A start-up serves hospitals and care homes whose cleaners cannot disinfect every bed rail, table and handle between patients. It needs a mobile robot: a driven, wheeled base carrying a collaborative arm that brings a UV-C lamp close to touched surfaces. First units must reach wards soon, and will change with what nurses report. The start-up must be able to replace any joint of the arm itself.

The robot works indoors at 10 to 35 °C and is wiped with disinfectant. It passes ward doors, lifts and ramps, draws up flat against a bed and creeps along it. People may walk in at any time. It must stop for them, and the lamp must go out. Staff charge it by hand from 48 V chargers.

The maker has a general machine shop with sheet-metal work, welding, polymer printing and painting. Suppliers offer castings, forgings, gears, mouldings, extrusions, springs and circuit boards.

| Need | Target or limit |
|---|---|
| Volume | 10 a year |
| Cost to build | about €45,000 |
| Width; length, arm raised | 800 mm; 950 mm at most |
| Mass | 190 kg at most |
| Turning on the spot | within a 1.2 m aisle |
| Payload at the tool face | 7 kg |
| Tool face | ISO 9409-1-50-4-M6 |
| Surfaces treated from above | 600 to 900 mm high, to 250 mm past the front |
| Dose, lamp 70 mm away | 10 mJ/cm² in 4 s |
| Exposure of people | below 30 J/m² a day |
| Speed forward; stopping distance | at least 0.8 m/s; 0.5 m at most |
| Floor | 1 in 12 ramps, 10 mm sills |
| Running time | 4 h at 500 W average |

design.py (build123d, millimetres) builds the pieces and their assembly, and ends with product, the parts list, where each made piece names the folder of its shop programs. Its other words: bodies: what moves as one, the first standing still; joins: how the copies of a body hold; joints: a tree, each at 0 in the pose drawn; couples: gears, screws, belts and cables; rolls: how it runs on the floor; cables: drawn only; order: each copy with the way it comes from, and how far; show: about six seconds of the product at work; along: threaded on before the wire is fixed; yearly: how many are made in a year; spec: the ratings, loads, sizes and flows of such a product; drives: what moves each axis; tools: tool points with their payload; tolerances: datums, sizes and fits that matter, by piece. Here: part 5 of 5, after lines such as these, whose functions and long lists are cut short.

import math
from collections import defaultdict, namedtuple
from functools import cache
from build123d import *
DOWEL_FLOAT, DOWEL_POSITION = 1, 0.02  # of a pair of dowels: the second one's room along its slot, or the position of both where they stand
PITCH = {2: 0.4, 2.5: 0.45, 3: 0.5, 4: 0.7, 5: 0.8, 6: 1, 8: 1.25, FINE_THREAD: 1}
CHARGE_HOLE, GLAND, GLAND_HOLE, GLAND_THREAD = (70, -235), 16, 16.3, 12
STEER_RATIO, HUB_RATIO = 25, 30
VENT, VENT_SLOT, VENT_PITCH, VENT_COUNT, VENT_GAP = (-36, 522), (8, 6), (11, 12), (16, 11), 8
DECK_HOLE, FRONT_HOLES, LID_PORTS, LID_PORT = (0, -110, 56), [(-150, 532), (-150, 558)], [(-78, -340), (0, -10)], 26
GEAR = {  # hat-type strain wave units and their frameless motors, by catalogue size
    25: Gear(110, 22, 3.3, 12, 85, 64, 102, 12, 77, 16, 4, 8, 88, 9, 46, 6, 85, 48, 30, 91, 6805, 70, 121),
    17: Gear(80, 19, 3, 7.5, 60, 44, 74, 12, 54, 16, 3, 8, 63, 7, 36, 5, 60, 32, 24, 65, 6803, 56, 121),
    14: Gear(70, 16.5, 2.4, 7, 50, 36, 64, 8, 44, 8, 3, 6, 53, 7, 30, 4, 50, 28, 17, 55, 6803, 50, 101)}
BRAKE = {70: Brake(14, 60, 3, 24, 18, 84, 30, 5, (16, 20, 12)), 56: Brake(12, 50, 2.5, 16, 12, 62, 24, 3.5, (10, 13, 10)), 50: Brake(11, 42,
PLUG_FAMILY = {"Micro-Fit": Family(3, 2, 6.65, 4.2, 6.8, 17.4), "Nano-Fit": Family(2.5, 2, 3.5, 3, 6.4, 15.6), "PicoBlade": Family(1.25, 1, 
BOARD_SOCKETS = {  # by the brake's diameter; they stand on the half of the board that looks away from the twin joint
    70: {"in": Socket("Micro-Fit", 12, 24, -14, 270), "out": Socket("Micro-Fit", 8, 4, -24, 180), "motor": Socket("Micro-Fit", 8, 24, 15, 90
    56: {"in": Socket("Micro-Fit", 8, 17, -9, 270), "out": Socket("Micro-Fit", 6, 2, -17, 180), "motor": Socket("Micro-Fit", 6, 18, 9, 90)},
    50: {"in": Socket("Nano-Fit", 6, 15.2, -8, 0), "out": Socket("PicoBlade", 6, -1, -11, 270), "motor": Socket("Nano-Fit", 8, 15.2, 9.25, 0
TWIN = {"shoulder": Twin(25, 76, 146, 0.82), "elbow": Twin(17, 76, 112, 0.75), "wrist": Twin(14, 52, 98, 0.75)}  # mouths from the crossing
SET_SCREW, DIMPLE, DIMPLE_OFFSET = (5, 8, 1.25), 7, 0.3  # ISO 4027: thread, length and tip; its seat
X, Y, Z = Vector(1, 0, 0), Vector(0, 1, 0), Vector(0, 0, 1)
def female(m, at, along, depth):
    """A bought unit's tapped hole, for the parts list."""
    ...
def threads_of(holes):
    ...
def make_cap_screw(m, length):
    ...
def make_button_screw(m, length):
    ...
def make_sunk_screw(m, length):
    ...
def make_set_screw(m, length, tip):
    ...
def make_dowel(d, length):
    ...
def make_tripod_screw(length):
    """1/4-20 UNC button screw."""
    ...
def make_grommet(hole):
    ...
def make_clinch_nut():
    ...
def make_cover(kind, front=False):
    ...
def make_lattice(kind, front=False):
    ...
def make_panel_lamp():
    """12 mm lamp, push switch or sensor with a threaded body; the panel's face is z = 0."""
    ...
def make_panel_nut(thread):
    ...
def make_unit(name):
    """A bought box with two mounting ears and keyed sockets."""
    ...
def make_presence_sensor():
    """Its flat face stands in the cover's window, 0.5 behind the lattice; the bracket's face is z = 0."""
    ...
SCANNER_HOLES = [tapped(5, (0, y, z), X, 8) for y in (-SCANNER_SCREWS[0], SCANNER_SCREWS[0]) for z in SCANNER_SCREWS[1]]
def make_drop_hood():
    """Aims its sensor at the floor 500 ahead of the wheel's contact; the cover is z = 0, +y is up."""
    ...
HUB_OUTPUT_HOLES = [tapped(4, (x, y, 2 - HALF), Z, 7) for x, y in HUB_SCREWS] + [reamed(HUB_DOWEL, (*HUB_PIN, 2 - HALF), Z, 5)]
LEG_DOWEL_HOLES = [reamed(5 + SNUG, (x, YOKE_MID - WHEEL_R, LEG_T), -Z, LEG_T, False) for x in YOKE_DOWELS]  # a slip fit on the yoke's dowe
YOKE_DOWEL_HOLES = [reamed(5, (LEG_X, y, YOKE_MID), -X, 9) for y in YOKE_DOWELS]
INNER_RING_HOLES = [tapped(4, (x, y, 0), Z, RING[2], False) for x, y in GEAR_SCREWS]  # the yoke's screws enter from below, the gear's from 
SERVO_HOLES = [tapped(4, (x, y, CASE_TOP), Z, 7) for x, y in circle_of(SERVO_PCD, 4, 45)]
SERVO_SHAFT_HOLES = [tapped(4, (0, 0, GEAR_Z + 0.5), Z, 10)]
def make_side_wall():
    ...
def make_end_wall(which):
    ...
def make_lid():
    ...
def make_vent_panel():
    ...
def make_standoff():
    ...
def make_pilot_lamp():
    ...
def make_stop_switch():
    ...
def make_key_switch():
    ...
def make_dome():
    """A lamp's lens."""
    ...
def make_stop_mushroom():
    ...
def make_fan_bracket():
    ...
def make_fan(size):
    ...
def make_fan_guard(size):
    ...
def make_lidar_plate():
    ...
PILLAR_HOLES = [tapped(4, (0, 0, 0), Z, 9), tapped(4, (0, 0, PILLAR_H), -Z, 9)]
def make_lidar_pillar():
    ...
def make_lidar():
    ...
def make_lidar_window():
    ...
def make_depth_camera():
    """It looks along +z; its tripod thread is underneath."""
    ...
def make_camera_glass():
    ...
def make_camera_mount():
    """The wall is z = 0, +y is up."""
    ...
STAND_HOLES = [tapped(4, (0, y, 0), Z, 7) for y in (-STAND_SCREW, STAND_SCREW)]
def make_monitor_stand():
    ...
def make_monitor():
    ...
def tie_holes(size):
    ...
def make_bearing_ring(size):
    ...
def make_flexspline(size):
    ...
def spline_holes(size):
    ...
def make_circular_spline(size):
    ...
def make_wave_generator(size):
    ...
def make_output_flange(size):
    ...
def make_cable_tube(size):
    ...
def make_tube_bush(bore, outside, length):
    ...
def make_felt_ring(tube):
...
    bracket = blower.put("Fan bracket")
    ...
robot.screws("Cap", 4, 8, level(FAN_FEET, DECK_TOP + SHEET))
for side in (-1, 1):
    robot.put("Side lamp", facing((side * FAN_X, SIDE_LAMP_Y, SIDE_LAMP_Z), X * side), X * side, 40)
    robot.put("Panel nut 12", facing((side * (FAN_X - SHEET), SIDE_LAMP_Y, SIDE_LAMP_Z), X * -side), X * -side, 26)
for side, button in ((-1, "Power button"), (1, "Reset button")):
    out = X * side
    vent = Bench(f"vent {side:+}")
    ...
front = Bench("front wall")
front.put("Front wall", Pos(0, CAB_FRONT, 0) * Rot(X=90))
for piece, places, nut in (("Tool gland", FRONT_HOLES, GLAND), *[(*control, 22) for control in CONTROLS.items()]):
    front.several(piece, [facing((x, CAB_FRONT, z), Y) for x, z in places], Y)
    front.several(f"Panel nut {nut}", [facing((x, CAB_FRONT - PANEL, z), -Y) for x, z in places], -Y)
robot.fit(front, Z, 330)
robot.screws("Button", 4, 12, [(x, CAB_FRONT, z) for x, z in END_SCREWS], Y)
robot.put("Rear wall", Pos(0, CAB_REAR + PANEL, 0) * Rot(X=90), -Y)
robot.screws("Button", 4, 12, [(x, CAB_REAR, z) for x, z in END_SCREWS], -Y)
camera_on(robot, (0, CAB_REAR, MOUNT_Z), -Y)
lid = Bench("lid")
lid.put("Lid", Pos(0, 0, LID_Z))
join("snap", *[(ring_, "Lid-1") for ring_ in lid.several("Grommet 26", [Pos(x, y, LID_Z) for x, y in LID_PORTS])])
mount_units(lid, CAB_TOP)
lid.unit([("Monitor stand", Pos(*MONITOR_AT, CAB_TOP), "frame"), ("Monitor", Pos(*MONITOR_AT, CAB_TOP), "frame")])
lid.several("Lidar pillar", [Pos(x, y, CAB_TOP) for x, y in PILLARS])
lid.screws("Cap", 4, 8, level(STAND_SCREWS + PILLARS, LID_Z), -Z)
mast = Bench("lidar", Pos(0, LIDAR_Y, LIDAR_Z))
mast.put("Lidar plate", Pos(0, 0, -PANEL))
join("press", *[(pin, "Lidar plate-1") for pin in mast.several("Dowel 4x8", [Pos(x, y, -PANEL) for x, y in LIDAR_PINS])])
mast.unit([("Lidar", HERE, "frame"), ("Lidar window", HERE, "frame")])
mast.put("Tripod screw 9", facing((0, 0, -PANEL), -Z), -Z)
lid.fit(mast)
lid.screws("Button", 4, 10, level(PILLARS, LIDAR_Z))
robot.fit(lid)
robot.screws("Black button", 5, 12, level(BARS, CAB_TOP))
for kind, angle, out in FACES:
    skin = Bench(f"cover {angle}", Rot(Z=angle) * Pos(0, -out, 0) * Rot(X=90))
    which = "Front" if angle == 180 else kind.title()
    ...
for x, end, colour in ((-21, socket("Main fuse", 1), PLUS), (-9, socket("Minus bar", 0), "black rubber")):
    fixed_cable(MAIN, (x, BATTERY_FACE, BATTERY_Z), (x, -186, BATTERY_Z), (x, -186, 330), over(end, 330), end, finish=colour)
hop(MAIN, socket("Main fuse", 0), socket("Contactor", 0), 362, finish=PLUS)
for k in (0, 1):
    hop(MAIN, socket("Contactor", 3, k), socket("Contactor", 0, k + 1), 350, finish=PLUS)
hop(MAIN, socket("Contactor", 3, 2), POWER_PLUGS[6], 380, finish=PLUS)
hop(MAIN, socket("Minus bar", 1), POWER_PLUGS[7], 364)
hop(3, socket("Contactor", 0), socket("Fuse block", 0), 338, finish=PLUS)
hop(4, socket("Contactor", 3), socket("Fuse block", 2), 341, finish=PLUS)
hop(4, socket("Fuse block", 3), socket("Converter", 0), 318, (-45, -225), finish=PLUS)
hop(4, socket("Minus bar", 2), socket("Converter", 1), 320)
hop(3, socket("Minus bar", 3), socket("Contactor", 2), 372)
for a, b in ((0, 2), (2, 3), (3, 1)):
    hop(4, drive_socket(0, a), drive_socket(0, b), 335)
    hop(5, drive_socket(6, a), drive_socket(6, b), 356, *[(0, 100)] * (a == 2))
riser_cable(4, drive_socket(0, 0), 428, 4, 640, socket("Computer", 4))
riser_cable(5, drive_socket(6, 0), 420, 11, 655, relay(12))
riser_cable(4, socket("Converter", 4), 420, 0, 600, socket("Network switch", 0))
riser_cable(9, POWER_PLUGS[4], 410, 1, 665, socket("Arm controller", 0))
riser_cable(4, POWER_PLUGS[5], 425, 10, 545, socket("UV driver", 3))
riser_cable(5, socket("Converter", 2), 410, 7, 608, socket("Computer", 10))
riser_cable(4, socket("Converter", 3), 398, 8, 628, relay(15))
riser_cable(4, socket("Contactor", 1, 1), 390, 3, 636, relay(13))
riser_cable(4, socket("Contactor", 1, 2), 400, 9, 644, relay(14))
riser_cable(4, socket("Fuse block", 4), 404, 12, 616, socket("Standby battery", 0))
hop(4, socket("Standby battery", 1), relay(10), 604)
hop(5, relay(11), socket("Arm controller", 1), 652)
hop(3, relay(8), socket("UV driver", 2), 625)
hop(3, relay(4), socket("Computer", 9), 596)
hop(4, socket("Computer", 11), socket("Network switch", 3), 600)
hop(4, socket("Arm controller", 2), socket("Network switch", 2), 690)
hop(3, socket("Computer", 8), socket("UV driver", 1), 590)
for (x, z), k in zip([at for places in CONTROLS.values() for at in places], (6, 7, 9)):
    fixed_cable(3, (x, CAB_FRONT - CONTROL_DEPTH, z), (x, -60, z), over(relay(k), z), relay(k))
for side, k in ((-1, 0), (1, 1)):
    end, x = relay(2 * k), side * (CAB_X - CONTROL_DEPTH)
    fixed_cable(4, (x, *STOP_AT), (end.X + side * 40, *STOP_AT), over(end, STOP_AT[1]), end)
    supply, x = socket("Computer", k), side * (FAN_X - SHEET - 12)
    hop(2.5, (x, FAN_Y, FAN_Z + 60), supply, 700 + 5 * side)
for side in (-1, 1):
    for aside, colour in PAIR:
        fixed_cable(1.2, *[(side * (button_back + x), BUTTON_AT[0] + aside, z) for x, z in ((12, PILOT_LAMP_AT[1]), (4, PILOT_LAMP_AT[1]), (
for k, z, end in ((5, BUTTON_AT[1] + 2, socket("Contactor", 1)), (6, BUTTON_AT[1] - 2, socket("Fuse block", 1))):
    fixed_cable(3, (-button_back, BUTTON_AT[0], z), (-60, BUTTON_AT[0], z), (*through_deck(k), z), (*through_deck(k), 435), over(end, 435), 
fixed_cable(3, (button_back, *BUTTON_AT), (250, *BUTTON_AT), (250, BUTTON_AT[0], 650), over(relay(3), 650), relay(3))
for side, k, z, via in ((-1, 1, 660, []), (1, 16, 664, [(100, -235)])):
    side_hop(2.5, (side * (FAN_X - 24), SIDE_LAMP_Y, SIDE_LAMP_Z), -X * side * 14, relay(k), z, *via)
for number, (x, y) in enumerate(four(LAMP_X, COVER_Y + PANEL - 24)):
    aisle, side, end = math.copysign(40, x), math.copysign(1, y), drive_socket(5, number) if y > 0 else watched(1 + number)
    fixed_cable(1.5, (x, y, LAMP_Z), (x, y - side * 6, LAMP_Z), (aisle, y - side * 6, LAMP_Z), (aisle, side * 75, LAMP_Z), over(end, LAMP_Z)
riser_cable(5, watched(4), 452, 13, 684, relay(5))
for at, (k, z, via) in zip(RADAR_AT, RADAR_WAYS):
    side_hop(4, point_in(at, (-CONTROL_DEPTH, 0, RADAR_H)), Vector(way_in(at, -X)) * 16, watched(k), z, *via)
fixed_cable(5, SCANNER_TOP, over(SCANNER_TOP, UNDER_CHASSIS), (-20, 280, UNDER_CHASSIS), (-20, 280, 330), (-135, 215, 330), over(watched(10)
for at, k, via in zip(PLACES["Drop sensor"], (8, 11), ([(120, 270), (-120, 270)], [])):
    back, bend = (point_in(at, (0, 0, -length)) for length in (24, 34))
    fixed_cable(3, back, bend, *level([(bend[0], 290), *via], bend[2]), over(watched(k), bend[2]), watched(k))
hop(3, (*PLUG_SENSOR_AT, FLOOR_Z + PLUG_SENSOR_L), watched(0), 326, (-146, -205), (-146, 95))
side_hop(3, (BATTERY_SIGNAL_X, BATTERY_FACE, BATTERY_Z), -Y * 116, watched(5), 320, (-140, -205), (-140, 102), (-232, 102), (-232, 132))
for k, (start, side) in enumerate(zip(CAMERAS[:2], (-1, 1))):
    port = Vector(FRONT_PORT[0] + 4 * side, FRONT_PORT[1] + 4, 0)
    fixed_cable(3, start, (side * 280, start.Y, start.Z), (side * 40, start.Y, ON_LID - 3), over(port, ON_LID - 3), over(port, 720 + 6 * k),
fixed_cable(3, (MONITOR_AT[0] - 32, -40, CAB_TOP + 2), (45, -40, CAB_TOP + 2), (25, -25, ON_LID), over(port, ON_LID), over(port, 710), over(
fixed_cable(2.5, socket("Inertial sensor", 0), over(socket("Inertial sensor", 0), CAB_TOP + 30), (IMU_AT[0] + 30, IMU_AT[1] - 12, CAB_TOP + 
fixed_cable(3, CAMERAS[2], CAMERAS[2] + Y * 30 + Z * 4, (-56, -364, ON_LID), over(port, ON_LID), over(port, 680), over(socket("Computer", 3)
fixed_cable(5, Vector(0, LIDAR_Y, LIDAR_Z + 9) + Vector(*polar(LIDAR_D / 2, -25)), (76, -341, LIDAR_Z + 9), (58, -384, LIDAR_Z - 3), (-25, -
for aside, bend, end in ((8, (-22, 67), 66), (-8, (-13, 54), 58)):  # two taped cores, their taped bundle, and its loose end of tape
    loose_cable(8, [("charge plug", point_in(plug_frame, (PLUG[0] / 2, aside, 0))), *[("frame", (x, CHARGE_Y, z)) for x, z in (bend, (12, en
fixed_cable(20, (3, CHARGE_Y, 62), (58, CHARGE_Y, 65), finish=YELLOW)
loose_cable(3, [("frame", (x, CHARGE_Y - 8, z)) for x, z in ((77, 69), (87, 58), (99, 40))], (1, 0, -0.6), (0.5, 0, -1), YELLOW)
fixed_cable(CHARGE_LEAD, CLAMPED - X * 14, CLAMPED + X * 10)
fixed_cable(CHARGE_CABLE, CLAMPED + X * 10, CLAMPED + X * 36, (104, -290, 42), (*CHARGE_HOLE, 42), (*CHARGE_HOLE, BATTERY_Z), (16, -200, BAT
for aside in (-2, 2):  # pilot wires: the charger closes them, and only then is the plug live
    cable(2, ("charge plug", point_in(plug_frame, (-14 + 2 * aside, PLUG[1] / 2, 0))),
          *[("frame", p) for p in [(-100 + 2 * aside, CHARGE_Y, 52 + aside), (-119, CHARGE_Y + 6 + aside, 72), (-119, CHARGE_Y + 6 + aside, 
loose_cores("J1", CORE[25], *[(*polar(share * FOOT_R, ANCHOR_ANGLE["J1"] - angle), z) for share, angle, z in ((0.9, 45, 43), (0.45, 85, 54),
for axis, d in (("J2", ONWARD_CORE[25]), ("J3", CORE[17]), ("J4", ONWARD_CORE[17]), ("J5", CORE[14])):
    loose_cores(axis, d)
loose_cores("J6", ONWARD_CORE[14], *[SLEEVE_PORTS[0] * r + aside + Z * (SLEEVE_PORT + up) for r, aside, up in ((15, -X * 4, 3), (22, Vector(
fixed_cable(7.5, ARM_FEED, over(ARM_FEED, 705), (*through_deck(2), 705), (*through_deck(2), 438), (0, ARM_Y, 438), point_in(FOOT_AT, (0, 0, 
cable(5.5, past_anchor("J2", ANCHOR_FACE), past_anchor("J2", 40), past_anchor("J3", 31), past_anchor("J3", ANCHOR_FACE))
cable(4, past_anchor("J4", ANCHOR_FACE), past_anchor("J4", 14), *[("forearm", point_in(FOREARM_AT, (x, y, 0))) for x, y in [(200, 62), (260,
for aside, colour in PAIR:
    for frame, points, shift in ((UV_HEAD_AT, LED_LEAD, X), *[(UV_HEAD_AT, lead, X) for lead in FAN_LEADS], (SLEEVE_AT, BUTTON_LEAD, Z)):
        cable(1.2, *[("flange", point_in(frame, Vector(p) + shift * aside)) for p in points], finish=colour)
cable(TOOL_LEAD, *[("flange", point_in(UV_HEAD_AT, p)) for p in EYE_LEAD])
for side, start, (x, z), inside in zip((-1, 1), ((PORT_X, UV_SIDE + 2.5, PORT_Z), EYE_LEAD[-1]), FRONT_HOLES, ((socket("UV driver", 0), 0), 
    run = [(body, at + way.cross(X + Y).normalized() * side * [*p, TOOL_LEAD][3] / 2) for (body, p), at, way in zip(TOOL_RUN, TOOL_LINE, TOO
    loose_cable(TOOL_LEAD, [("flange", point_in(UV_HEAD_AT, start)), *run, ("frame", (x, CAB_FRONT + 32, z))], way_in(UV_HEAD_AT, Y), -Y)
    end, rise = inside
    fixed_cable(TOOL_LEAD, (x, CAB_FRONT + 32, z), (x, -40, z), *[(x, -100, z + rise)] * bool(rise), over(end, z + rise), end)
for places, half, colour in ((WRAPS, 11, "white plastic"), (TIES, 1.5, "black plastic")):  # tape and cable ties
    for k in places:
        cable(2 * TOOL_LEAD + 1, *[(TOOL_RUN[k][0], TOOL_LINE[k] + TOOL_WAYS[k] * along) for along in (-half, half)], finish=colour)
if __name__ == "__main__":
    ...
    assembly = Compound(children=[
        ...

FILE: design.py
        *[at * make_output_ring(70) for at in PLACES["Output ring 70"]],  # Output ring 70
        *[at * make_drive_board(70) for at in PLACES["Drive board 84"]],  # Drive board 84
        *[at * make_core_grip(16) for at in PLACES["Core grip 16"]],  # Core grip 16
        *[at * make_slant_cap("shoulder") for at in PLACES["Shoulder cap"]],  # Shoulder cap
        *[at * make_arm_foot() for at in PLACES["Arm foot"]],  # Arm foot
        *[at * make_link_grommet(24) for at in PLACES["Link grommet 24"]],  # Link grommet 24
        *[at * make_core_anchor() for at in PLACES["Core anchor"]],  # Core anchor
        *[at * make_riser_plate() for at in PLACES["Riser plate"]],  # Riser plate
        *[at * make_pedestal_cover() for at in PLACES["Pedestal cover"]],  # Pedestal cover
        *[at * make_upper_arm() for at in PLACES["Upper arm"]],  # Upper arm
        *[at * make_housing("elbow") for at in PLACES["Elbow housing"]],  # Elbow housing
        *[at * make_motor_case(17) for at in PLACES["Motor case 17"]],  # Motor case 17
        *[at * make_stator(17) for at in PLACES["Stator 17"]],  # Stator 17
        *[at * make_rotor_shaft(17) for at in PLACES["Rotor shaft 17"]],  # Rotor shaft 17
        *[at * make_rotor(17) for at in PLACES["Rotor 17"]],  # Rotor 17
        *[at * make_front_flange(17) for at in PLACES["Front flange 17"]],  # Front flange 17
        *[at * make_o_ring(17) for at in PLACES["O-ring 17"]],  # O-ring 17
        *[at * make_bearing_ring(17) for at in PLACES["Bearing ring 17"]],  # Bearing ring 17
        *[at * make_flexspline(17) for at in PLACES["Flexspline 17"]],  # Flexspline 17
        *[at * make_circular_spline(17) for at in PLACES["Circular spline 17"]],  # Circular spline 17
        *[at * make_wave_generator(17) for at in PLACES["Wave generator 17"]],  # Wave generator 17
        *[at * make_output_flange(17) for at in PLACES["Output flange 17"]],  # Output flange 17
        *[at * make_cable_tube(17) for at in PLACES["Cable tube 17"]],  # Cable tube 17
        *[at * make_tube_bush(*BRAKE[56].bush) for at in PLACES["Tube bush 10"]],  # Tube bush 10
        *[at * make_felt_ring(12) for at in PLACES["Felt ring 12"]],  # Felt ring 12
        *[at * make_brake(56) for at in PLACES["Brake 56"]],  # Brake 56
        *[at * make_brake_disc(56) for at in PLACES["Brake disc 56"]],  # Brake disc 56
        *[at * make_encoder_reader(56) for at in PLACES["Encoder reader 56"]],  # Encoder reader 56
        *[at * make_motor_ring(56) for at in PLACES["Motor ring 56"]],  # Motor ring 56
        *[at * make_output_ring(56) for at in PLACES["Output ring 56"]],  # Output ring 56
        *[at * make_drive_board(56) for at in PLACES["Drive board 62"]],  # Drive board 62
        *[at * make_core_grip(10) for at in PLACES["Core grip 10"]],  # Core grip 10
        *[at * make_slant_cap("elbow") for at in PLACES["Elbow cap"]],  # Elbow cap
        *[at * make_link_grommet(18) for at in PLACES["Link grommet 18"]],  # Link grommet 18
        *[at * make_forearm_coupling() for at in PLACES["Forearm coupling"]],  # Forearm coupling
        *[at * make_set_screw(*SET_SCREW) for at in PLACES["Set screw"]],  # Set screw
        *[at * make_forearm() for at in PLACES["Forearm"]],  # Forearm
        *[at * make_housing("wrist") for at in PLACES["Wrist housing"]],  # Wrist housing
        *[at * make_motor_case(14) for at in PLACES["Motor case 14"]],  # Motor case 14
        *[at * make_stator(14) for at in PLACES["Stator 14"]],  # Stator 14
        *[at * make_rotor_shaft(14) for at in PLACES["Rotor shaft 14"]],  # Rotor shaft 14
        *[at * make_rotor(14) for at in PLACES["Rotor 14"]],  # Rotor 14
        *[at * make_front_flange(14) for at in PLACES["Front flange 14"]],  # Front flange 14
        *[at * make_o_ring(14) for at in PLACES["O-ring 14"]],  # O-ring 14
        *[at * make_bearing_ring(14) for at in PLACES["Bearing ring 14"]],  # Bearing ring 14
        *[at * make_flexspline(14) for at in PLACES["Flexspline 14"]],  # Flexspline 14
        *[at * make_circular_spline(14) for at in PLACES["Circular spline 14"]],  # Circular spline 14
        *[at * make_wave_generator(14) for at in PLACES["Wave generator 14"]],  # Wave generator 14
        *[at * make_output_flange(14) for at in PLACES["Output flange 14"]],  # Output flange 14
        *[at * make_cable_tube(14) for at in PLACES["Cable tube 14"]],  # Cable tube 14
        *[at * make_output_ring(50) for at in PLACES["Output ring 50"]],  # Output ring 50
        *[at * make_drive_board(50) for at in PLACES["Drive board 54"]],  # Drive board 54
        *[at * make_board_socket("Micro-Fit", 12) for at in PLACES["Micro-Fit socket 12"]],  # Micro-Fit socket 12
        *[at * make_board_socket("Micro-Fit", 8) for at in PLACES["Micro-Fit socket 8"]],  # Micro-Fit socket 8
        *[at * make_board_socket("Micro-Fit", 6) for at in PLACES["Micro-Fit socket 6"]],  # Micro-Fit socket 6
        *[at * make_board_socket("Nano-Fit", 8) for at in PLACES["Nano-Fit socket 8"]],  # Nano-Fit socket 8
        *[at * make_board_socket("Nano-Fit", 6) for at in PLACES["Nano-Fit socket 6"]],  # Nano-Fit socket 6
        *[at * make_board_socket("PicoBlade", 6) for at in PLACES["PicoBlade socket 6"]],  # PicoBlade socket 6
        *[at * make_slant_cap("wrist") for at in PLACES["Wrist cap"]],  # Wrist cap
        *[at * make_round_cap("shoulder") for at in PLACES["Round shoulder cap"]],  # Round shoulder cap
        *[at * make_round_cap("elbow") for at in PLACES["Round elbow cap"]],  # Round elbow cap
        *[at * make_round_cap("wrist") for at in PLACES["Round wrist cap"]],  # Round wrist cap
        *[at * make_cable_clip() for at in PLACES["Cable clip"]],  # Cable clip

        *[at * make_wrist_sleeve() for at in PLACES["Wrist sleeve"]],  # Wrist sleeve
        *[at * make_flush_port() for at in PLACES["Tool socket"]],  # Tool socket
        *[at * make_flush_port() for at in PLACES["Teach button"]],  # Teach button
        *[at * make_tool_flange() for at in PLACES["Tool flange"]],  # Tool flange
        *[at * make_uv_housing() for at in PLACES["UV housing"]],  # UV housing
        *[at * make_thermal_pad() for at in PLACES["Thermal pad"]],  # Thermal pad
        *[at * make_led_board() for at in PLACES["LED board"]],  # LED board
        *[at * make_reflector() for at in PLACES["Reflector"]],  # Reflector
        *[at * make_quartz_window() for at in PLACES["Quartz window"]],  # Quartz window
        *[at * make_window_gasket() for at in PLACES["Window gasket"]],  # Window gasket
        *[at * make_uv_bezel() for at in PLACES["UV bezel"]],  # UV bezel
        *[at * make_lead_bush() for at in PLACES["Lead bush"]],  # Lead bush
        *[at * make_fan(30) for at in PLACES["Head fan"]],  # Head fan
        *[at * make_fan_guard(30) for at in PLACES["Fan guard 30"]],  # Fan guard 30
        *[at * make_tool_plate() for at in PLACES["Tool plate"]],  # Tool plate
        *[at * make_wrist_camera() for at in PLACES["Wrist camera"]],  # Wrist camera
        *[at * make_unit("Arm controller") for at in PLACES["Arm controller"]],  # Arm controller
        *[at * make_unit("Computer") for at in PLACES["Computer"]],  # Computer
        *[at * make_unit("Safety relay") for at in PLACES["Safety relay"]],  # Safety relay
        *[at * make_unit("Standby battery") for at in PLACES["Standby battery"]],  # Standby battery
        *[at * make_unit("Network switch") for at in PLACES["Network switch"]],  # Network switch
        *[at * make_unit("UV driver") for at in PLACES["UV driver"]],  # UV driver
        *[at * make_fan_bracket() for at in PLACES["Fan bracket"]],  # Fan bracket
        *[at * make_clinch_nut() for at in PLACES["Clinch nut"]],  # Clinch nut
        *[at * make_fan(120) for at in PLACES["Cabinet fan"]],  # Cabinet fan
        *[at * make_fan_guard(120) for at in PLACES["Fan guard 120"]],  # Fan guard 120
        *[at * make_panel_lamp() for at in PLACES["Side lamp"]],  # Side lamp
        *[at * make_vent_panel() for at in PLACES["Vent panel"]],  # Vent panel
        *[at * make_standoff() for at in PLACES["Standoff"]],  # Standoff
        *[at * make_panel_lamp() for at in PLACES["Power button"]],  # Power button
        *[at * make_panel_nut(12) for at in PLACES["Panel nut 12"]],  # Panel nut 12
        *[at * make_pilot_lamp() for at in PLACES["Pilot lamp"]],  # Pilot lamp
        *[at * make_side_wall() for at in PLACES["Side wall"]],  # Side wall
        *[at * make_stop_switch() for at in PLACES["Stop switch"]],  # Stop switch
        *[at * make_stop_mushroom() for at in PLACES["Stop mushroom"]],  # Stop mushroom
        *[at * make_panel_nut(22) for at in PLACES["Panel nut 22"]],  # Panel nut 22
        *[at * make_camera_mount() for at in PLACES["Camera mount"]],  # Camera mount
        *[at * make_depth_camera() for at in PLACES["Depth camera"]],  # Depth camera
        *[at * make_camera_glass() for at in PLACES["Camera glass"]],  # Camera glass
        *[at * make_panel_lamp() for at in PLACES["Reset button"]],  # Reset button
        *[at * make_end_wall("front") for at in PLACES["Front wall"]],  # Front wall
        *[at * make_key_switch() for at in PLACES["Brake release key"]],  # Brake release key
        *[at * make_key_switch() for at in PLACES["UV key"]],  # UV key
        *[at * make_dome() for at in PLACES["Warning lamp"]],  # Warning lamp
        *[at * make_presence_sensor() for at in PLACES["Presence sensor"]],  # Presence sensor
        *[at * make_end_wall("rear") for at in PLACES["Rear wall"]],  # Rear wall
        *[at * make_lid() for at in PLACES["Lid"]],  # Lid
        *[at * make_grommet(26) for at in PLACES["Grommet 26"]],  # Grommet 26
        *[at * make_unit("Inertial sensor") for at in PLACES["Inertial sensor"]],  # Inertial sensor
        *[at * make_monitor_stand() for at in PLACES["Monitor stand"]],  # Monitor stand
        *[at * make_monitor() for at in PLACES["Monitor"]],  # Monitor
        *[at * make_lidar_pillar() for at in PLACES["Lidar pillar"]],  # Lidar pillar
        *[at * make_lidar_plate() for at in PLACES["Lidar plate"]],  # Lidar plate
        *[at * make_lidar() for at in PLACES["Lidar"]],  # Lidar
        *[at * make_lidar_window() for at in PLACES["Lidar window"]],  # Lidar window
        *[at * make_cover("end") for at in PLACES["End cover"]],  # End cover
        *[at * make_lattice("end") for at in PLACES["End lattice"]],  # End lattice
        *[at * make_panel_lamp() for at in PLACES["Rear lamp"]],  # Rear lamp
        *[at * make_cover("side") for at in PLACES["Side cover"]],  # Side cover
        *[at * make_lattice("side") for at in PLACES["Side lattice"]],  # Side lattice
        *[at * make_cover("end", front=True) for at in PLACES["Front cover"]],  # Front cover
        *[at * make_lattice("end", front=True) for at in PLACES["Front lattice"]],  # Front lattice
        *[at * make_drop_hood() for at in PLACES["Drop hood"]],  # Drop hood
        *[at * make_panel_lamp() for at in PLACES["Drop sensor"]],  # Drop sensor
        *[at * make_panel_lamp() for at in PLACES["Ultrasonic sensor"]],  # Ultrasonic sensor
        *[at * make_button_screw(2.5, 8) for at in PLACES["Black button screw M2.5x8"]],  # Black button screw M2.5x8
        *[at * make_button_screw(3, 16) for at in PLACES["Black button screw M3x16"]],  # Black button screw M3x16
        *[at * make_button_screw(3, 8) for at in PLACES["Black button screw M3x8"]],  # Black button screw M3x8
        *[at * make_button_screw(4, 12) for at in PLACES["Black button screw M4x12"]],  # Black button screw M4x12
        *[at * make_button_screw(4, 8) for at in PLACES["Black button screw M4x8"]],  # Black button screw M4x8
        *[at * make_button_screw(5, 12) for at in PLACES["Black button screw M5x12"]],  # Black button screw M5x12
        *[at * make_sunk_screw(3, 6) for at in PLACES["Black sunk screw M3x6"]],  # Black sunk screw M3x6
        *[at * make_button_screw(4, 10) for at in PLACES["Button screw M4x10"]],  # Button screw M4x10
        *[at * make_button_screw(4, 12) for at in PLACES["Button screw M4x12"]],  # Button screw M4x12
        *[at * make_button_screw(4, 8) for at in PLACES["Button screw M4x8"]],  # Button screw M4x8
        *[at * make_cap_screw(2.5, 25) for at in PLACES["Cap screw M2.5x25"]],  # Cap screw M2.5x25
        *[at * make_cap_screw(2, 6) for at in PLACES["Cap screw M2x6"]],  # Cap screw M2x6
        *[at * make_cap_screw(3, 10) for at in PLACES["Cap screw M3x10"]],  # Cap screw M3x10
        *[at * make_cap_screw(3, 16) for at in PLACES["Cap screw M3x16"]],  # Cap screw M3x16
        *[at * make_cap_screw(3, 20) for at in PLACES["Cap screw M3x20"]],  # Cap screw M3x20
        *[at * make_cap_screw(3, 30) for at in PLACES["Cap screw M3x30"]],  # Cap screw M3x30
        *[at * make_cap_screw(3, 6) for at in PLACES["Cap screw M3x6"]],  # Cap screw M3x6
        *[at * make_cap_screw(4, 10) for at in PLACES["Cap screw M4x10"]],  # Cap screw M4x10
        *[at * make_cap_screw(4, 12) for at in PLACES["Cap screw M4x12"]],  # Cap screw M4x12
        *[at * make_cap_screw(4, 14) for at in PLACES["Cap screw M4x14"]],  # Cap screw M4x14
        *[at * make_cap_screw(4, 20) for at in PLACES["Cap screw M4x20"]],  # Cap screw M4x20
        *[at * make_cap_screw(4, 30) for at in PLACES["Cap screw M4x30"]],  # Cap screw M4x30
        *[at * make_cap_screw(4, 35) for at in PLACES["Cap screw M4x35"]],  # Cap screw M4x35
        *[at * make_cap_screw(4, 40) for at in PLACES["Cap screw M4x40"]],  # Cap screw M4x40
        *[at * make_cap_screw(4, 8) for at in PLACES["Cap screw M4x8"]],  # Cap screw M4x8
        *[at * make_cap_screw(5, 10) for at in PLACES["Cap screw M5x10"]],  # Cap screw M5x10
        *[at * make_cap_screw(5, 14) for at in PLACES["Cap screw M5x14"]],  # Cap screw M5x14
        *[at * make_cap_screw(6, 10) for at in PLACES["Cap screw M6x10"]],  # Cap screw M6x10
        *[at * make_cap_screw(6, 16) for at in PLACES["Cap screw M6x16"]],  # Cap screw M6x16
        *[at * make_cap_screw(6, 25) for at in PLACES["Cap screw M6x25"]],  # Cap screw M6x25
        *[at * make_cap_screw(6, 8) for at in PLACES["Cap screw M6x8"]],  # Cap screw M6x8
        *[at * make_cap_screw(8, 25) for at in PLACES["Cap screw M8x25"]],  # Cap screw M8x25
        *[at * make_cap_screw(8, 30) for at in PLACES["Cap screw M8x30"]],  # Cap screw M8x30
        *[at * make_cap_screw(8, 35) for at in PLACES["Cap screw M8x35"]],  # Cap screw M8x35
        *[at * make_dowel(3, 10) for at in PLACES["Dowel 3x10"]],  # Dowel 3x10
        *[at * make_dowel(4, 10) for at in PLACES["Dowel 4x10"]],  # Dowel 4x10
        *[at * make_dowel(4, 16) for at in PLACES["Dowel 4x16"]],  # Dowel 4x16
        *[at * make_dowel(4, 8) for at in PLACES["Dowel 4x8"]],  # Dowel 4x8
        *[at * make_dowel(5, 10) for at in PLACES["Dowel 5x10"]],  # Dowel 5x10
        *[at * make_dowel(5, 20) for at in PLACES["Dowel 5x20"]],  # Dowel 5x20
        *[at * make_dowel(6, 16) for at in PLACES["Dowel 6x16"]],  # Dowel 6x16
        *[at * make_sunk_screw(3, 10) for at in PLACES["Sunk screw M3x10"]],  # Sunk screw M3x10
        *[at * make_sunk_screw(3, 12) for at in PLACES["Sunk screw M3x12"]],  # Sunk screw M3x12
        *[at * make_sunk_screw(3, 16) for at in PLACES["Sunk screw M3x16"]],  # Sunk screw M3x16
        *[at * make_sunk_screw(4, 12) for at in PLACES["Sunk screw M4x12"]],  # Sunk screw M4x12
        *[at * make_sunk_screw(4, 16) for at in PLACES["Sunk screw M4x16"]],  # Sunk screw M4x16
        *[at * make_sunk_screw(5, 16) for at in PLACES["Sunk screw M5x16"]],  # Sunk screw M5x16
        *[at * make_sunk_screw(6, 16) for at in PLACES["Sunk screw M6x16"]],  # Sunk screw M6x16
        *[at * make_sunk_screw(8, 25) for at in PLACES["Sunk screw M8x25"]],  # Sunk screw M8x25
        *[at * make_tripod_screw(12) for at in PLACES["Tripod screw 12"]],  # Tripod screw 12
        *[at * make_tripod_screw(9) for at in PLACES["Tripod screw 9"]],  # Tripod screw 9
    ])

ALU, ALU_SHEET, PROFILE, CASTING = "aluminium 6061-T6", "aluminium 5052-H32", "aluminium 6063-T6", "aluminium A356"
WHITE, BLACK, GREY, BRIGHT = "white paint", "black paint", "#c9cbc8 paint", "aluminium"


def made(material, finish, *names, folder=None):
    return {name: {"folder": folder or name.lower().replace(" ", "_"), "material": material, "finish": finish} for name in names}


def bought(name, material, finish, parts, holes=None):
    """parts: the grams of each piece of the unit; holes: their threads, male or tapped."""
    return {piece: {"bought": name, "material": material, "finish": finish, "grams": grams, **({"threads": holes[piece]} if piece in (holes or {}) else {})} for piece, grams in parts.items()}


def thread(male, d, pitch, z0, z1):
    return [{"male": male, "d": d, "pitch": pitch, "from": [0, 0, z0], "to": [0, 0, z1]}]


PIECES = {
    **made("mild steel S235", BLACK, "Floor plate"),
    **made("steel DC01", BLACK, "Battery strap", "Plug bracket", "Radar bracket", "Scanner bracket"),
    **made(PROFILE, BRIGHT, "Deck post", "Arm post", "Side sill", "End sill", "Side rail", "End cleat", "Battery stop"),
    **made("stainless steel 304", "stainless steel", *(f"Cable tube {size}" for size in GEAR)),
    **made(ALU, BRIGHT, "Chassis plate", "Riser plate", "Cabinet bar", "Lidar plate", "Wheel leg", "Gear case", "Rim", "Hub carrier", "Hub spacer", "Forearm coupling", "Tool flange"),
    **made(ALU, BRIGHT, *(f"{piece} {size}" for size in GEAR for piece in ("Motor case", "Front flange", "Output flange"))),
    **made(ALU, WHITE, "Deck", "Arm foot", "Wrist sleeve"),
    **made(ALU, GREY, "Outer disc", "Inner disc", "Yoke"),
    **made(ALU, BLACK, "Tool plate", "UV housing"),
    **made(PROFILE, BLACK, "Lower post"),
    **made(ALU_SHEET, WHITE, "Side cover", "End cover", "Front cover"),
    **made(ALU_SHEET, BLACK, "Side wall", "Front wall", "Rear wall", "Lid", "Vent panel", "UV bezel"),
    **made(ALU_SHEET, BRIGHT, "Fan bracket"),
    **made("alloy steel 42CrMo4", "blackened steel", "Steering gear", "Steering pinion", "Hub shaft", *(f"Rotor shaft {size}" for size in GEAR)),
    **made(CASTING, WHITE, "Shoulder housing", "Elbow housing", "Wrist housing", "Upper arm", "Forearm"),
    **made("ABS", "black plastic", "Side lattice", "End lattice", "Front lattice"),
    **made("PA12", BLACK, "Left corner housing", "Right corner housing", "Pedestal cover", "Camera mount", "Drop hood", *(f"{name.title()} cap" for name in TWIN), *(f"Round {name} cap" for name in TWIN)),
    **made("PA12", "#dcdde0 paint", "Leg cover"),
    **made("PTFE", "white plastic", "Reflector"),
    **made("TPU", "#c4922a plastic", "Amber tread", folder="tread"),
    **made("TPU", "#1c1e1c plastic", "Black tread", folder="tread"),
    **made("FR4", "green plastic", "Power board", "Drive board 54", "Drive board 62", "Drive board 84", "LED board"),
    **SCREWS,
    **{name: {"bought": f"ISO2338 {name.split()[1]}"} for name in PLACES if name.startswith("Dowel")},
    **{f"{part} ring {number}": {"bought": f"BEARING {number}"} for part in ("Inner", "Outer") for number in (6801, 6803, 6805)},
    **{f"O-ring {size}": {"bought": f"ORING {seal_bore(size)}x{SEAL_CORD}"} for size in GEAR},
    "Standoff": {"bought": f"STANDOFF M3x{VENT_GAP}"},
    "Clinch nut": {"bought": "CLINCH M4"},
    **bought("sealed ball bearing 6815-2RS 75 x 95 x 10", "steel", "steel", {"Inner ring 6815": 60, "Outer ring 6815": 90}),
    **bought("crossed-roller bearing RU66 35 x 95 x 15", "steel", "steel", {"Slewing inner ring": 240, "Slewing outer ring": 380}, {"Slewing inner ring": threads_of(INNER_RING_HOLES)}),
    **bought(f"flat two-stage planetary reducer {HUB_RATIO}:1 with output bearing, input bearing seat and a loose sun for the motor's shaft, 20 N m", "steel", "steel", {"Hub reducer case": 500, "Hub reducer output": 230, "Hub reducer input": 9}, {"Hub reducer output": threads_of(HUB_OUTPUT_HOLES)}),
    **bought("frameless servo motor 76 mm, 48 V 200 W 0.64 N m", "steel", "copper", {"Hub stator": 310, "Hub rotor": 75}),
    **bought(f"servo gear motor 42 mm with encoder, 48 V 100 W 0.32 N m, planetary gearbox {STEER_RATIO}:1", "aluminium", "black paint", {"Steering servo": 900, "Steering servo shaft": 28},
             {"Steering servo": threads_of(SERVO_HOLES), "Steering servo shaft": threads_of(SERVO_SHAFT_HOLES)}),
    **bought("absolute ring encoder, 17 bit, 30 bore", "aluminium", "black plastic", {"Steering encoder": 25, "Steering encoder ring": 15}),
    **bought("capsule slip ring 25 mm with flange and leads, 3 rings of 15 A and 9 of 2 A", "PC", "black plastic", {"Slip ring": 60, "Slip ring rotor": 25}),
    **bought("rubber bush 12 x 22 x 9", "rubber", "black rubber", {"Rotor bush": 3}),
    **bought("parallel key DIN 6885 3 x 3 x 14", "steel", "steel", {"Key": 1}),
    **bought("washer DIN 9021 M4", "steel", "zinc steel", {"End washer": 0.8}),
    **bought("spring-applied brake 50 mm, 48 V 5 W 0.32 N m", "steel", "blackened steel", {"Brake 50": 110, "Brake disc 50": 20}),
    **bought("spring-applied brake 56 mm, 48 V 6 W 0.55 N m", "steel", "blackened steel", {"Brake 56": 155, "Brake disc 56": 28}),
    **bought("spring-applied brake 70 mm, 48 V 8 W 1.7 N m", "steel", "blackened steel", {"Brake 70": 280, "Brake disc 70": 50}),
    **bought("dual magnetic ring encoder 50 mm, 19 bit absolute, two reading heads", "aluminium", BLACK, {"Encoder reader 50": 14, "Motor ring 50": 8, "Output ring 50": 9}),
    **bought("dual magnetic ring encoder 56 mm, 19 bit absolute, two reading heads", "aluminium", BLACK, {"Encoder reader 56": 17, "Motor ring 56": 14, "Output ring 56": 15}),
    **bought("dual magnetic ring encoder 70 mm, 20 bit absolute, two reading heads", "aluminium", BLACK, {"Encoder reader 70": 26, "Motor ring 70": 20, "Output ring 70": 22}),
    **bought("LiFePO4 battery pack 48 V 50 Ah with protection board, thermistor, a fused charge port that is dead until a charger is on, and a signal contact that is open while one is", "ABS", "black plastic", {"Battery": 25000}),
    **bought("two-axis servo drive 48 V 2 x 15 A with CAN, two-channel safe torque off, stop input, braking resistor, brake outputs on a supply of their own and 24 V in- and outputs", "aluminium", "dark grey paint", {"Servo drive": 550}),
    **bought("DC contactor 48 V 100 A with mirror contact and timed precharge, coil 24 to 60 V", "PBT", "black plastic", {"Contactor": 400}),
    **bought("fuse holder with 50 A 58 V fuse", "PBT", "black plastic", {"Main fuse": 90}),
    **bought("fuse block with a 2 A, a 5 A and a 10 A 58 V fuse", "PBT", "black plastic", {"Fuse block": 65}),
    **bought("covered bus bar 100 A, four studs", "PBT", "black plastic", {"Minus bar": 70}),
    **bought("DC converter 48 V to 24 V 10 A", "aluminium", "aluminium", {"Converter": 750}),
    **bought("arm controller 48 V 25 A with CAN master, stop input and braking resistor", "steel", "dark grey paint", {"Arm controller": 6500}),
    **bought("navigation and vision computer 24 V 120 W with CAN and fan outputs", "aluminium", "dark grey paint", {"Computer": 3800}),
    **bought("modular two-channel safety relay 24 V with instant and delayed outputs and contactor monitoring", "PA6", "yellow plastic", {"Safety relay": 520}),
    **bought("remote module for the safety relay 24 V, two-channel inputs and monitored lamp outputs", "PA6", "yellow plastic", {"Safety module": 200}),
    **bought("safety laser scanner 80 x 80 x 95, 270 degrees, 5 m protective field, two safe outputs, 24 V 6 W", "aluminium", "yellow paint", {"Scanner": 760}, {"Scanner": threads_of(SCANNER_HOLES)}),
    **bought("safety laser scanner 80 x 80 x 95, 270 degrees, 5 m protective field, two safe outputs, 24 V 6 W", "PC", "black plastic", {"Scanner window": 20}),
    **bought("optical distance switch M12, 1 m, 24 V, off when it sees no floor", "brass", "nickel", {"Drop sensor": 15}, {"Drop sensor": thread(True, 12, 1, 0, -20)}),
    **bought("capacitive proximity switch M12 x 1, flush, 4 mm, 24 V", "brass", "nickel", {"Plug sensor": 20}, {"Plug sensor": thread(True, 12, 1, 0, 30)}),
    **bought("standby LiFePO4 battery 25 V 2.5 Ah with 48 V charger, protection board, thermistor and fused 48 V 2 A output", "ABS", "dark grey paint", {"Standby battery": 900}),
    **bought("Ethernet switch 24 V 5 W with one powered 12 V port", "steel", "dark grey paint", {"Network switch": 220}),
    **bought("constant-current LED driver 48 V in, 26 V 0.8 A out, with safe enable input, thermistor input and 24 V fan output", "aluminium", "aluminium", {"UV driver": 160}),
    **bought("inertial sensor, USB", "aluminium", "black paint", {"Inertial sensor": 30}),
    **bought("axial fan 120 x 25, 12 V 2 W", "PBT", "black plastic", {"Cabinet fan": 140}),
    **bought("axial fan 30 x 10, 24 V 1 W", "PBT", "black plastic", {"Head fan": 8}),
    **bought("finger guard for a 120 mm fan", "steel", "zinc steel", {"Fan guard 120": 35}),
    **bought("finger guard for a 30 mm fan", "steel", BLACK, {"Fan guard 30": 3}),
    **bought("soft thermal gap pad 0.5 mm, 3 W/m K", "silicone", "grey rubber", {"Thermal pad": 3}),
    **bought("self-adhesive EPDM foam strip 30 x 3", "foam", "black rubber", {"Foam strip": 4}),
    **bought("self-adhesive EPDM foam pad 46 x 30 x 3", "foam", "black rubber", {"Pocket pad": 0.6}),
    **bought("silicone foam gasket 1.5 mm, cut to shape", "foam", "grey rubber", {"Window gasket": 0.4}),
    **bought("cushioned loop clamp for 13 mm", "steel", "black rubber", {"Lead clamp": 7}),
    **bought("cone point set screw ISO 4027 M5 x 8", "steel", "steel", {"Set screw": 0.8}, {"Set screw": thread(True, SET_SCREW[0], PITCH[SET_SCREW[0]], 0, -6.1)}),
    **bought("split cable gland M16 x 1.5 for a 5 mm cable with its plug on, long thread", "PA6", "black plastic", {"Tool gland": 8}, {"Tool gland": thread(True, GLAND, 1.5, 0, -GLAND_THREAD)}),
    **bought("cable gland M16 x 1.5 for 4.5 to 10 mm, long thread", "PA6", "black plastic", {"Gland": 8}, {"Gland": thread(True, GLAND, 1.5, 0, -GLAND_THREAD)}),
    **bought("panel nut M16 x 1.5", "brass", "nickel", {"Panel nut 16": 4}, {"Panel nut 16": thread(False, GLAND, 1.5, 0, 3)}),
    **bought("in-line plug and socket, 3 poles of 15 A and 9 for signals, keyed, on an adhesive base", "PA6", "black plastic", {"Hub plug": 9}),
    **bought("two-pole charging plug 50 A with pilot contacts", "PC", "grey plastic", {"Charge plug": 40}),
    **bought("spacer 6 x 10", "PA6", "white plastic", {"Board spacer": 0.3}),
    **bought("hexagon spacer M4 x 50", "brass", "nickel", {"Lidar pillar": 16}, {"Lidar pillar": threads_of(PILLAR_HOLES)}),
    **bought("16-beam lidar 103 x 72, 12 V 8 W", "aluminium", "aluminium", {"Lidar": 790}, {"Lidar": thread(False, 6.35, 1.27, 0, 8)}),
    **bought("16-beam lidar 103 x 72, 12 V 8 W", "PC", "#2d5548 plastic", {"Lidar window": 40}),
    **bought("depth camera 90 x 25 x 25, USB", "aluminium", "aluminium", {"Depth camera": 65}, {"Depth camera": [female(6.35, (0, -12.5, 0), Y, 7)]}),
    **bought("depth camera 90 x 25 x 25, USB", "glass", "black plastic", {"Camera glass": 7}),
    **bought("short-range wide-angle depth camera 40 x 24 x 22, USB", "aluminium", "black paint", {"Wrist camera": 40}, {"Wrist camera": threads_of(EYE_HOLES)}),
    **bought("14 inch monitor with folding stand, USB-C", "ABS", "black plastic", {"Monitor": 650, "Monitor stand": 250}, {"Monitor stand": threads_of(STAND_HOLES)}),
    **bought("button screw 1/4-20 x 12", "steel", "steel", {"Tripod screw 12": 4}, {"Tripod screw 12": thread(True, 6.35, 1.27, 0, -12)}),
    **bought("button screw 1/4-20 x 9", "steel", "steel", {"Tripod screw 9": 3}, {"Tripod screw 9": thread(True, 6.35, 1.27, 0, -9)}),
    **bought("emergency stop switch 22 mm, two contacts, 24 V", "PA6", "black plastic", {"Stop switch": 45}, {"Stop switch": thread(True, 22, 1, 0, -16)}),
    **bought("emergency stop switch 22 mm, two contacts, 24 V", "PA6", "#c8202c plastic", {"Stop mushroom": 12}),
    **bought("key switch 22 mm, three positions, two contacts, 48 V 3 A", "brass", "nickel", {"Brake release key": 70}, {"Brake release key": thread(True, 22, 1, 0, -16)}),
    **bought("key switch 22 mm, two contacts, 24 V", "brass", "nickel", {"UV key": 70}, {"UV key": thread(True, 22, 1, 0, -16)}),
    **bought("flashing lamp with sounder 22 mm, 24 V 1 W", "PC", "#e8a020 plastic", {"Warning lamp": 25}, {"Warning lamp": thread(True, 22, 1, 0, -16)}),
    **bought("radar presence sensor 22 mm, 6 m, 150 degrees wide and 30 high, near and far field with safe outputs, 24 V 1 W", "PC", "black plastic", {"Presence sensor": 30}, {"Presence sensor": thread(True, 22, 1, 0, -16)}),
    **bought("panel nut M22 x 1", "PA6", "black plastic", {"Panel nut 22": 2}, {"Panel nut 22": thread(False, 22, 1, 0, 3)}),
    **bought("panel nut M12 x 1", "brass", "nickel", {"Panel nut 12": 3}, {"Panel nut 12": thread(False, 12, 1, 0, 3)}),
    **bought("signal lamp 12 mm, 24 V, red", "brass", "#e8584c plastic", {"Rear lamp": 12}, {"Rear lamp": thread(True, 12, 1, 0, -20)}),
    **bought("signal lamp 12 mm, 24 V, blue", "brass", "#3848d8 plastic", {"Side lamp": 12}, {"Side lamp": thread(True, 12, 1, 0, -20)}),
    **bought("ultrasonic sensor M12, 24 V", "brass", "nickel", {"Ultrasonic sensor": 15}, {"Ultrasonic sensor": thread(True, 12, 1, 0, -20)}),
    **bought("latching push switch 12 mm, 48 V 2 A", "brass", "white plastic", {"Power button": 12}, {"Power button": thread(True, 12, 1, 0, -20)}),
    **bought("push switch 12 mm, 24 V", "brass", "#2a55b0 plastic", {"Reset button": 12}, {"Reset button": thread(True, 12, 1, 0, -20)}),
    **bought("pilot lamp 5 mm, 24 to 60 V", "PC", "white plastic", {"Pilot lamp": 1}),
    **bought("flush socket 8 mm, 8 poles, keyed", "brass", "nickel", {"Tool socket": 4}),
    **bought("rubber cable bush for an 8 mm hole", "rubber", "black rubber", {"Lead bush": 0.2}),
    **bought("flush push switch 8 mm", "brass", "black plastic", {"Teach button": 3}),
    **bought("quartz glass 83.6 x 29.6 x 2", "glass", "clear", {"Quartz window": 11}),
    **bought("self-adhesive cable clip", "PA6", "white plastic", {"Cable clip": 2}),
    **bought("cable tie mount for bonding, with tie and soft sleeve", "PA6", "white plastic", {"Core anchor": 0.6}),
}
for tube in (12, 18):
    PIECES |= bought(f"rubber sleeve grommet for a {tube + 6} mm hole", "rubber", "black rubber", {f"Link grommet {tube + 6}": tube / 9})
    PIECES |= bought(f"slit rubber strain relief for a {tube - 2} mm hole", "rubber", "black rubber", {f"Core grip {tube - 2}": tube / 30})
    PIECES |= bought(f"felt washer {tube - 1.5} x {tube + 6} x 2.6", "felt", "white plastic", {f"Felt ring {tube}": 0.2})
for (bore, outside, length), grams in ((BRAKE[56].bush, 3.5), (BRAKE[70].bush, 9)):
    PIECES |= bought(f"oil-filled sintered bronze bush ISO 2795 {bore} x {outside} x {length}", "bronze", "bronze", {f"Tube bush {bore}": grams})
for plug in [plug for plugs in BOARD_SOCKETS.values() for plug in plugs.values()]:
    PIECES |= bought(f"{plug.family} vertical header with its latching plug, {plug.poles} poles", "PA6", "black plastic", {socket_name(plug): round(0.012 * plug.poles * PLUG_FAMILY[plug.family].pitch * PLUG_FAMILY[plug.family].h, 1)})
for hole in (LID_PORT, DECK_HOLE[2]):
    PIECES |= bought(f"rubber grommet for a {hole} mm hole", "rubber", "black rubber", {f"Grommet {hole}": hole / 8})
for size, (ring_g, flex_g, spline_g, wave_g), (stator_g, rotor_g), motor in ((25, (560, 130, 520, 150), (720, 170), "500 W 1.3 N m"), (17, (260, 60, 190, 70), (290, 55), "200 W 0.64 N m"), (14, (180, 40, 130, 45), (140, 25), "100 W 0.25 N m")):
    PIECES |= bought(f"strain wave reducer size {size}, {GEAR[size].ratio - 1}:1, with rigid hollow wave generator and sealed crossed-roller output bearing", "steel", "steel",
                     {f"Bearing ring {size}": ring_g, f"Flexspline {size}": flex_g, f"Circular spline {size}": spline_g, f"Wave generator {size}": wave_g},
                     {f"Circular spline {size}": threads_of(spline_holes(size)), f"Bearing ring {size}": threads_of(tie_holes(size))})
    PIECES |= bought(f"frameless servo motor {GEAR[size].stator} mm, 48 V {motor}", "steel", "copper", {f"Stator {size}": stator_g, f"Rotor {size}": rotor_g})

WORK = {"J2": -42, "J3": 22, "J5": -8}
product = {
    "name": "Hospital disinfection robot",
    "yearly": 10,
    "pieces": PIECES,
    "bodies": {"frame": BODIES["frame"], **BODIES},
    "joins": JOINS,  # the pressed wave generators, sun wheels and brake hubs get retaining compound as well
    "joints": JOINTS,  # the controller narrows the ranges where a link would meet the cabinet, the pedestal or the forearm, or wind up the outer tool cable
    "couples": COUPLES,
    "drives": DRIVES,
    # The arm's rating holds at the flange's face and at reduced acceleration, where the wrist carries 13 of its 14 N m; 50 mm out it is 5 kg. The head counts as part of it.
    "tools": [{"on": "Tool flange-1", "at": point_in(TOOL_AT), "payload_kg": 7}],
    "rolls": {"along": [0, 1, 0], "wheels": WHEELS},

    # Supply: the battery's plus runs through the 50 A fuse to the main contactor, its minus to the minus bar, in 10 mm2. The power button, behind the 2 A fuse, holds the main contactor in.
    # The charging plug is dead until a charger closes its pilot wires. That opens the battery's signal contact, and the safety relay then keeps the wheels without torque and braked.
    # The base drives by itself only while the plug sensor finds the plug in its pocket; with the plug out and no charger on, it can only be jogged by hand, at 0.3 m/s.
    # Drive rail, 48 V 50 A: main contactor, two drive contactors in series, power board; from there, fused, to the four servo drives (15 A each, 7 mm), the arm controller (25 A, 9 mm) and the UV driver (2 A).
    # Brake rail, 48 V 2 A: the standby battery, which is charged through the 5 A fuse; from there through the safety relay, in the safety loops, to the servo drives and the arm controller.
    # Control rails, 24 V 10 A: through the 10 A fuse and the converter to the computer, the safety relay and the switch. The switch feeds the lidar; the computer the fans, cameras, monitor and inertial sensor.
    # One cable takes 24 V and the safe bus from the relay to the safety module on the chassis, which feeds and reads the four radars, the scanner, both drop sensors, the plug sensor and the battery's contact, and drives the rear lamps.
    # Each servo drive runs one corner: hub motor with brake and encoder (hybrid cable to the slip ring, and from its rotor down the leg), steering servo (6 mm), steering encoder (4 mm) and, in front, an ultrasonic sensor. One CAN cable runs from the computer to all four.
    # Arm: one harness with drive rail, brake rail and CAN runs from the arm controller through each housing's first tube, and is spliced to its two boards. The second board passes it on behind a fuse:
    # 25 A to the shoulder, 12 to the elbow, 5 to the wrist, 1 to the sleeve's socket and teach button. Each board feeds its stator and brake by one lead, and reads its two encoder rings.
    # The harness has its jacket (7.5, 5.5 and 4 mm) only where it lies still. Through each joint it runs as loose fine-stranded cores, with a slack loop between the board's grip and the link's anchor.
    # Tool: two cables run outside the arm. One brings the UV driver's 26 V 0.8 A and the 24 V of the two fans, and takes the thermistor back; the other is the wrist camera's USB, to the computer.
    # Sixteen 270 nm emitters at 200 mA give 0.9 W, some 4 mW/cm2 at 70 mm, and 19 W of heat. The safety relay lets them burn only while the base stands, the UV key is turned, the lamps on all four faces flash,
    # and no radar sees anyone within 6 m; there, the day's 30 J/m2 takes an hour. A trip holds until the reset button is pressed. The radars' four beams of 150 degrees overlap all round, and pass under an arm that works above 600;
    # for work lower down, the field on that side begins at the arm's reach, which nobody can come inside without crossing it. Above the beams, over a bed, lidar and cameras watch, and trip the relay through the computer.
    # Protective stop: forward, at up to 1 m/s, the base needs 0.35 m; the scanner's field runs 0.6 m ahead of both tyres, and the drop sensors look 0.5 m ahead of their contact.
    # Sideways and backward it is held to 0.3 m/s, under the radars' near field of 0.9 m, which reaches down to the scanner's height. Each of these stops the drives through the safety relay, as the stop switches do.
    # Stop, category 1: both stop switches lie in series on the relay's two channels. At once it cuts the UV and tells the drives to brake by their motors; half a second later it takes off their torque, and drops the brake rail
    # and both drive contactors, whose mirror contacts it reads back. The reset button arms it again.
    # The brake release key works with all else dead: turned one way, it puts the standby battery on the wheel brakes; turned the other, on the arm's boards, and each press of the teach button then frees the next joint while it is held.
    "cables": CABLES,
    "order": robot.steps,
    "tolerances": {piece: {"general": "ISO 2768-mK", "features": [{"at": list(h.at + h.along * h.tap_depth / 2), "d": h.ream, "size": "H7", "position": DOWEL_POSITION} for h in holes]}
                   for piece, holes in (("Forearm", ROOT_DOWEL_HOLES), ("Forearm coupling", COUPLING_DOWEL_HOLES), ("Wheel leg", LEG_DOWEL_HOLES), ("Yoke", YOKE_DOWEL_HOLES))},
    "show": [{"move": {"roll": 400}, "seconds": 1.4},
             {"move": WORK, "seconds": 1},
             {"move": {"J1": 60, "J4": 25, "J6": 90}, "seconds": 1},
             {"move": {"J1": -60, "J4": -25, "J6": -130}, "seconds": 1.5},
             {"move": {"J1": 0, "J2": 0, "J3": 0, "J4": 0, "J5": 0, "J6": 0, **{f"{wheel[:-6]} steering": 90 for wheel, _ in WHEELS}}, "seconds": 1.2},
             {"move": {f"{wheel[:-6]} steering": 0 for wheel, _ in WHEELS}, "seconds": 0.8}],
    "spec": {"size": [None, None, 1200], "grams": 170000, "volts": 48, "watts": 500, "run_hours": 4,
             "mates": [["Tool flange-1", "PCD 50"]]},
}
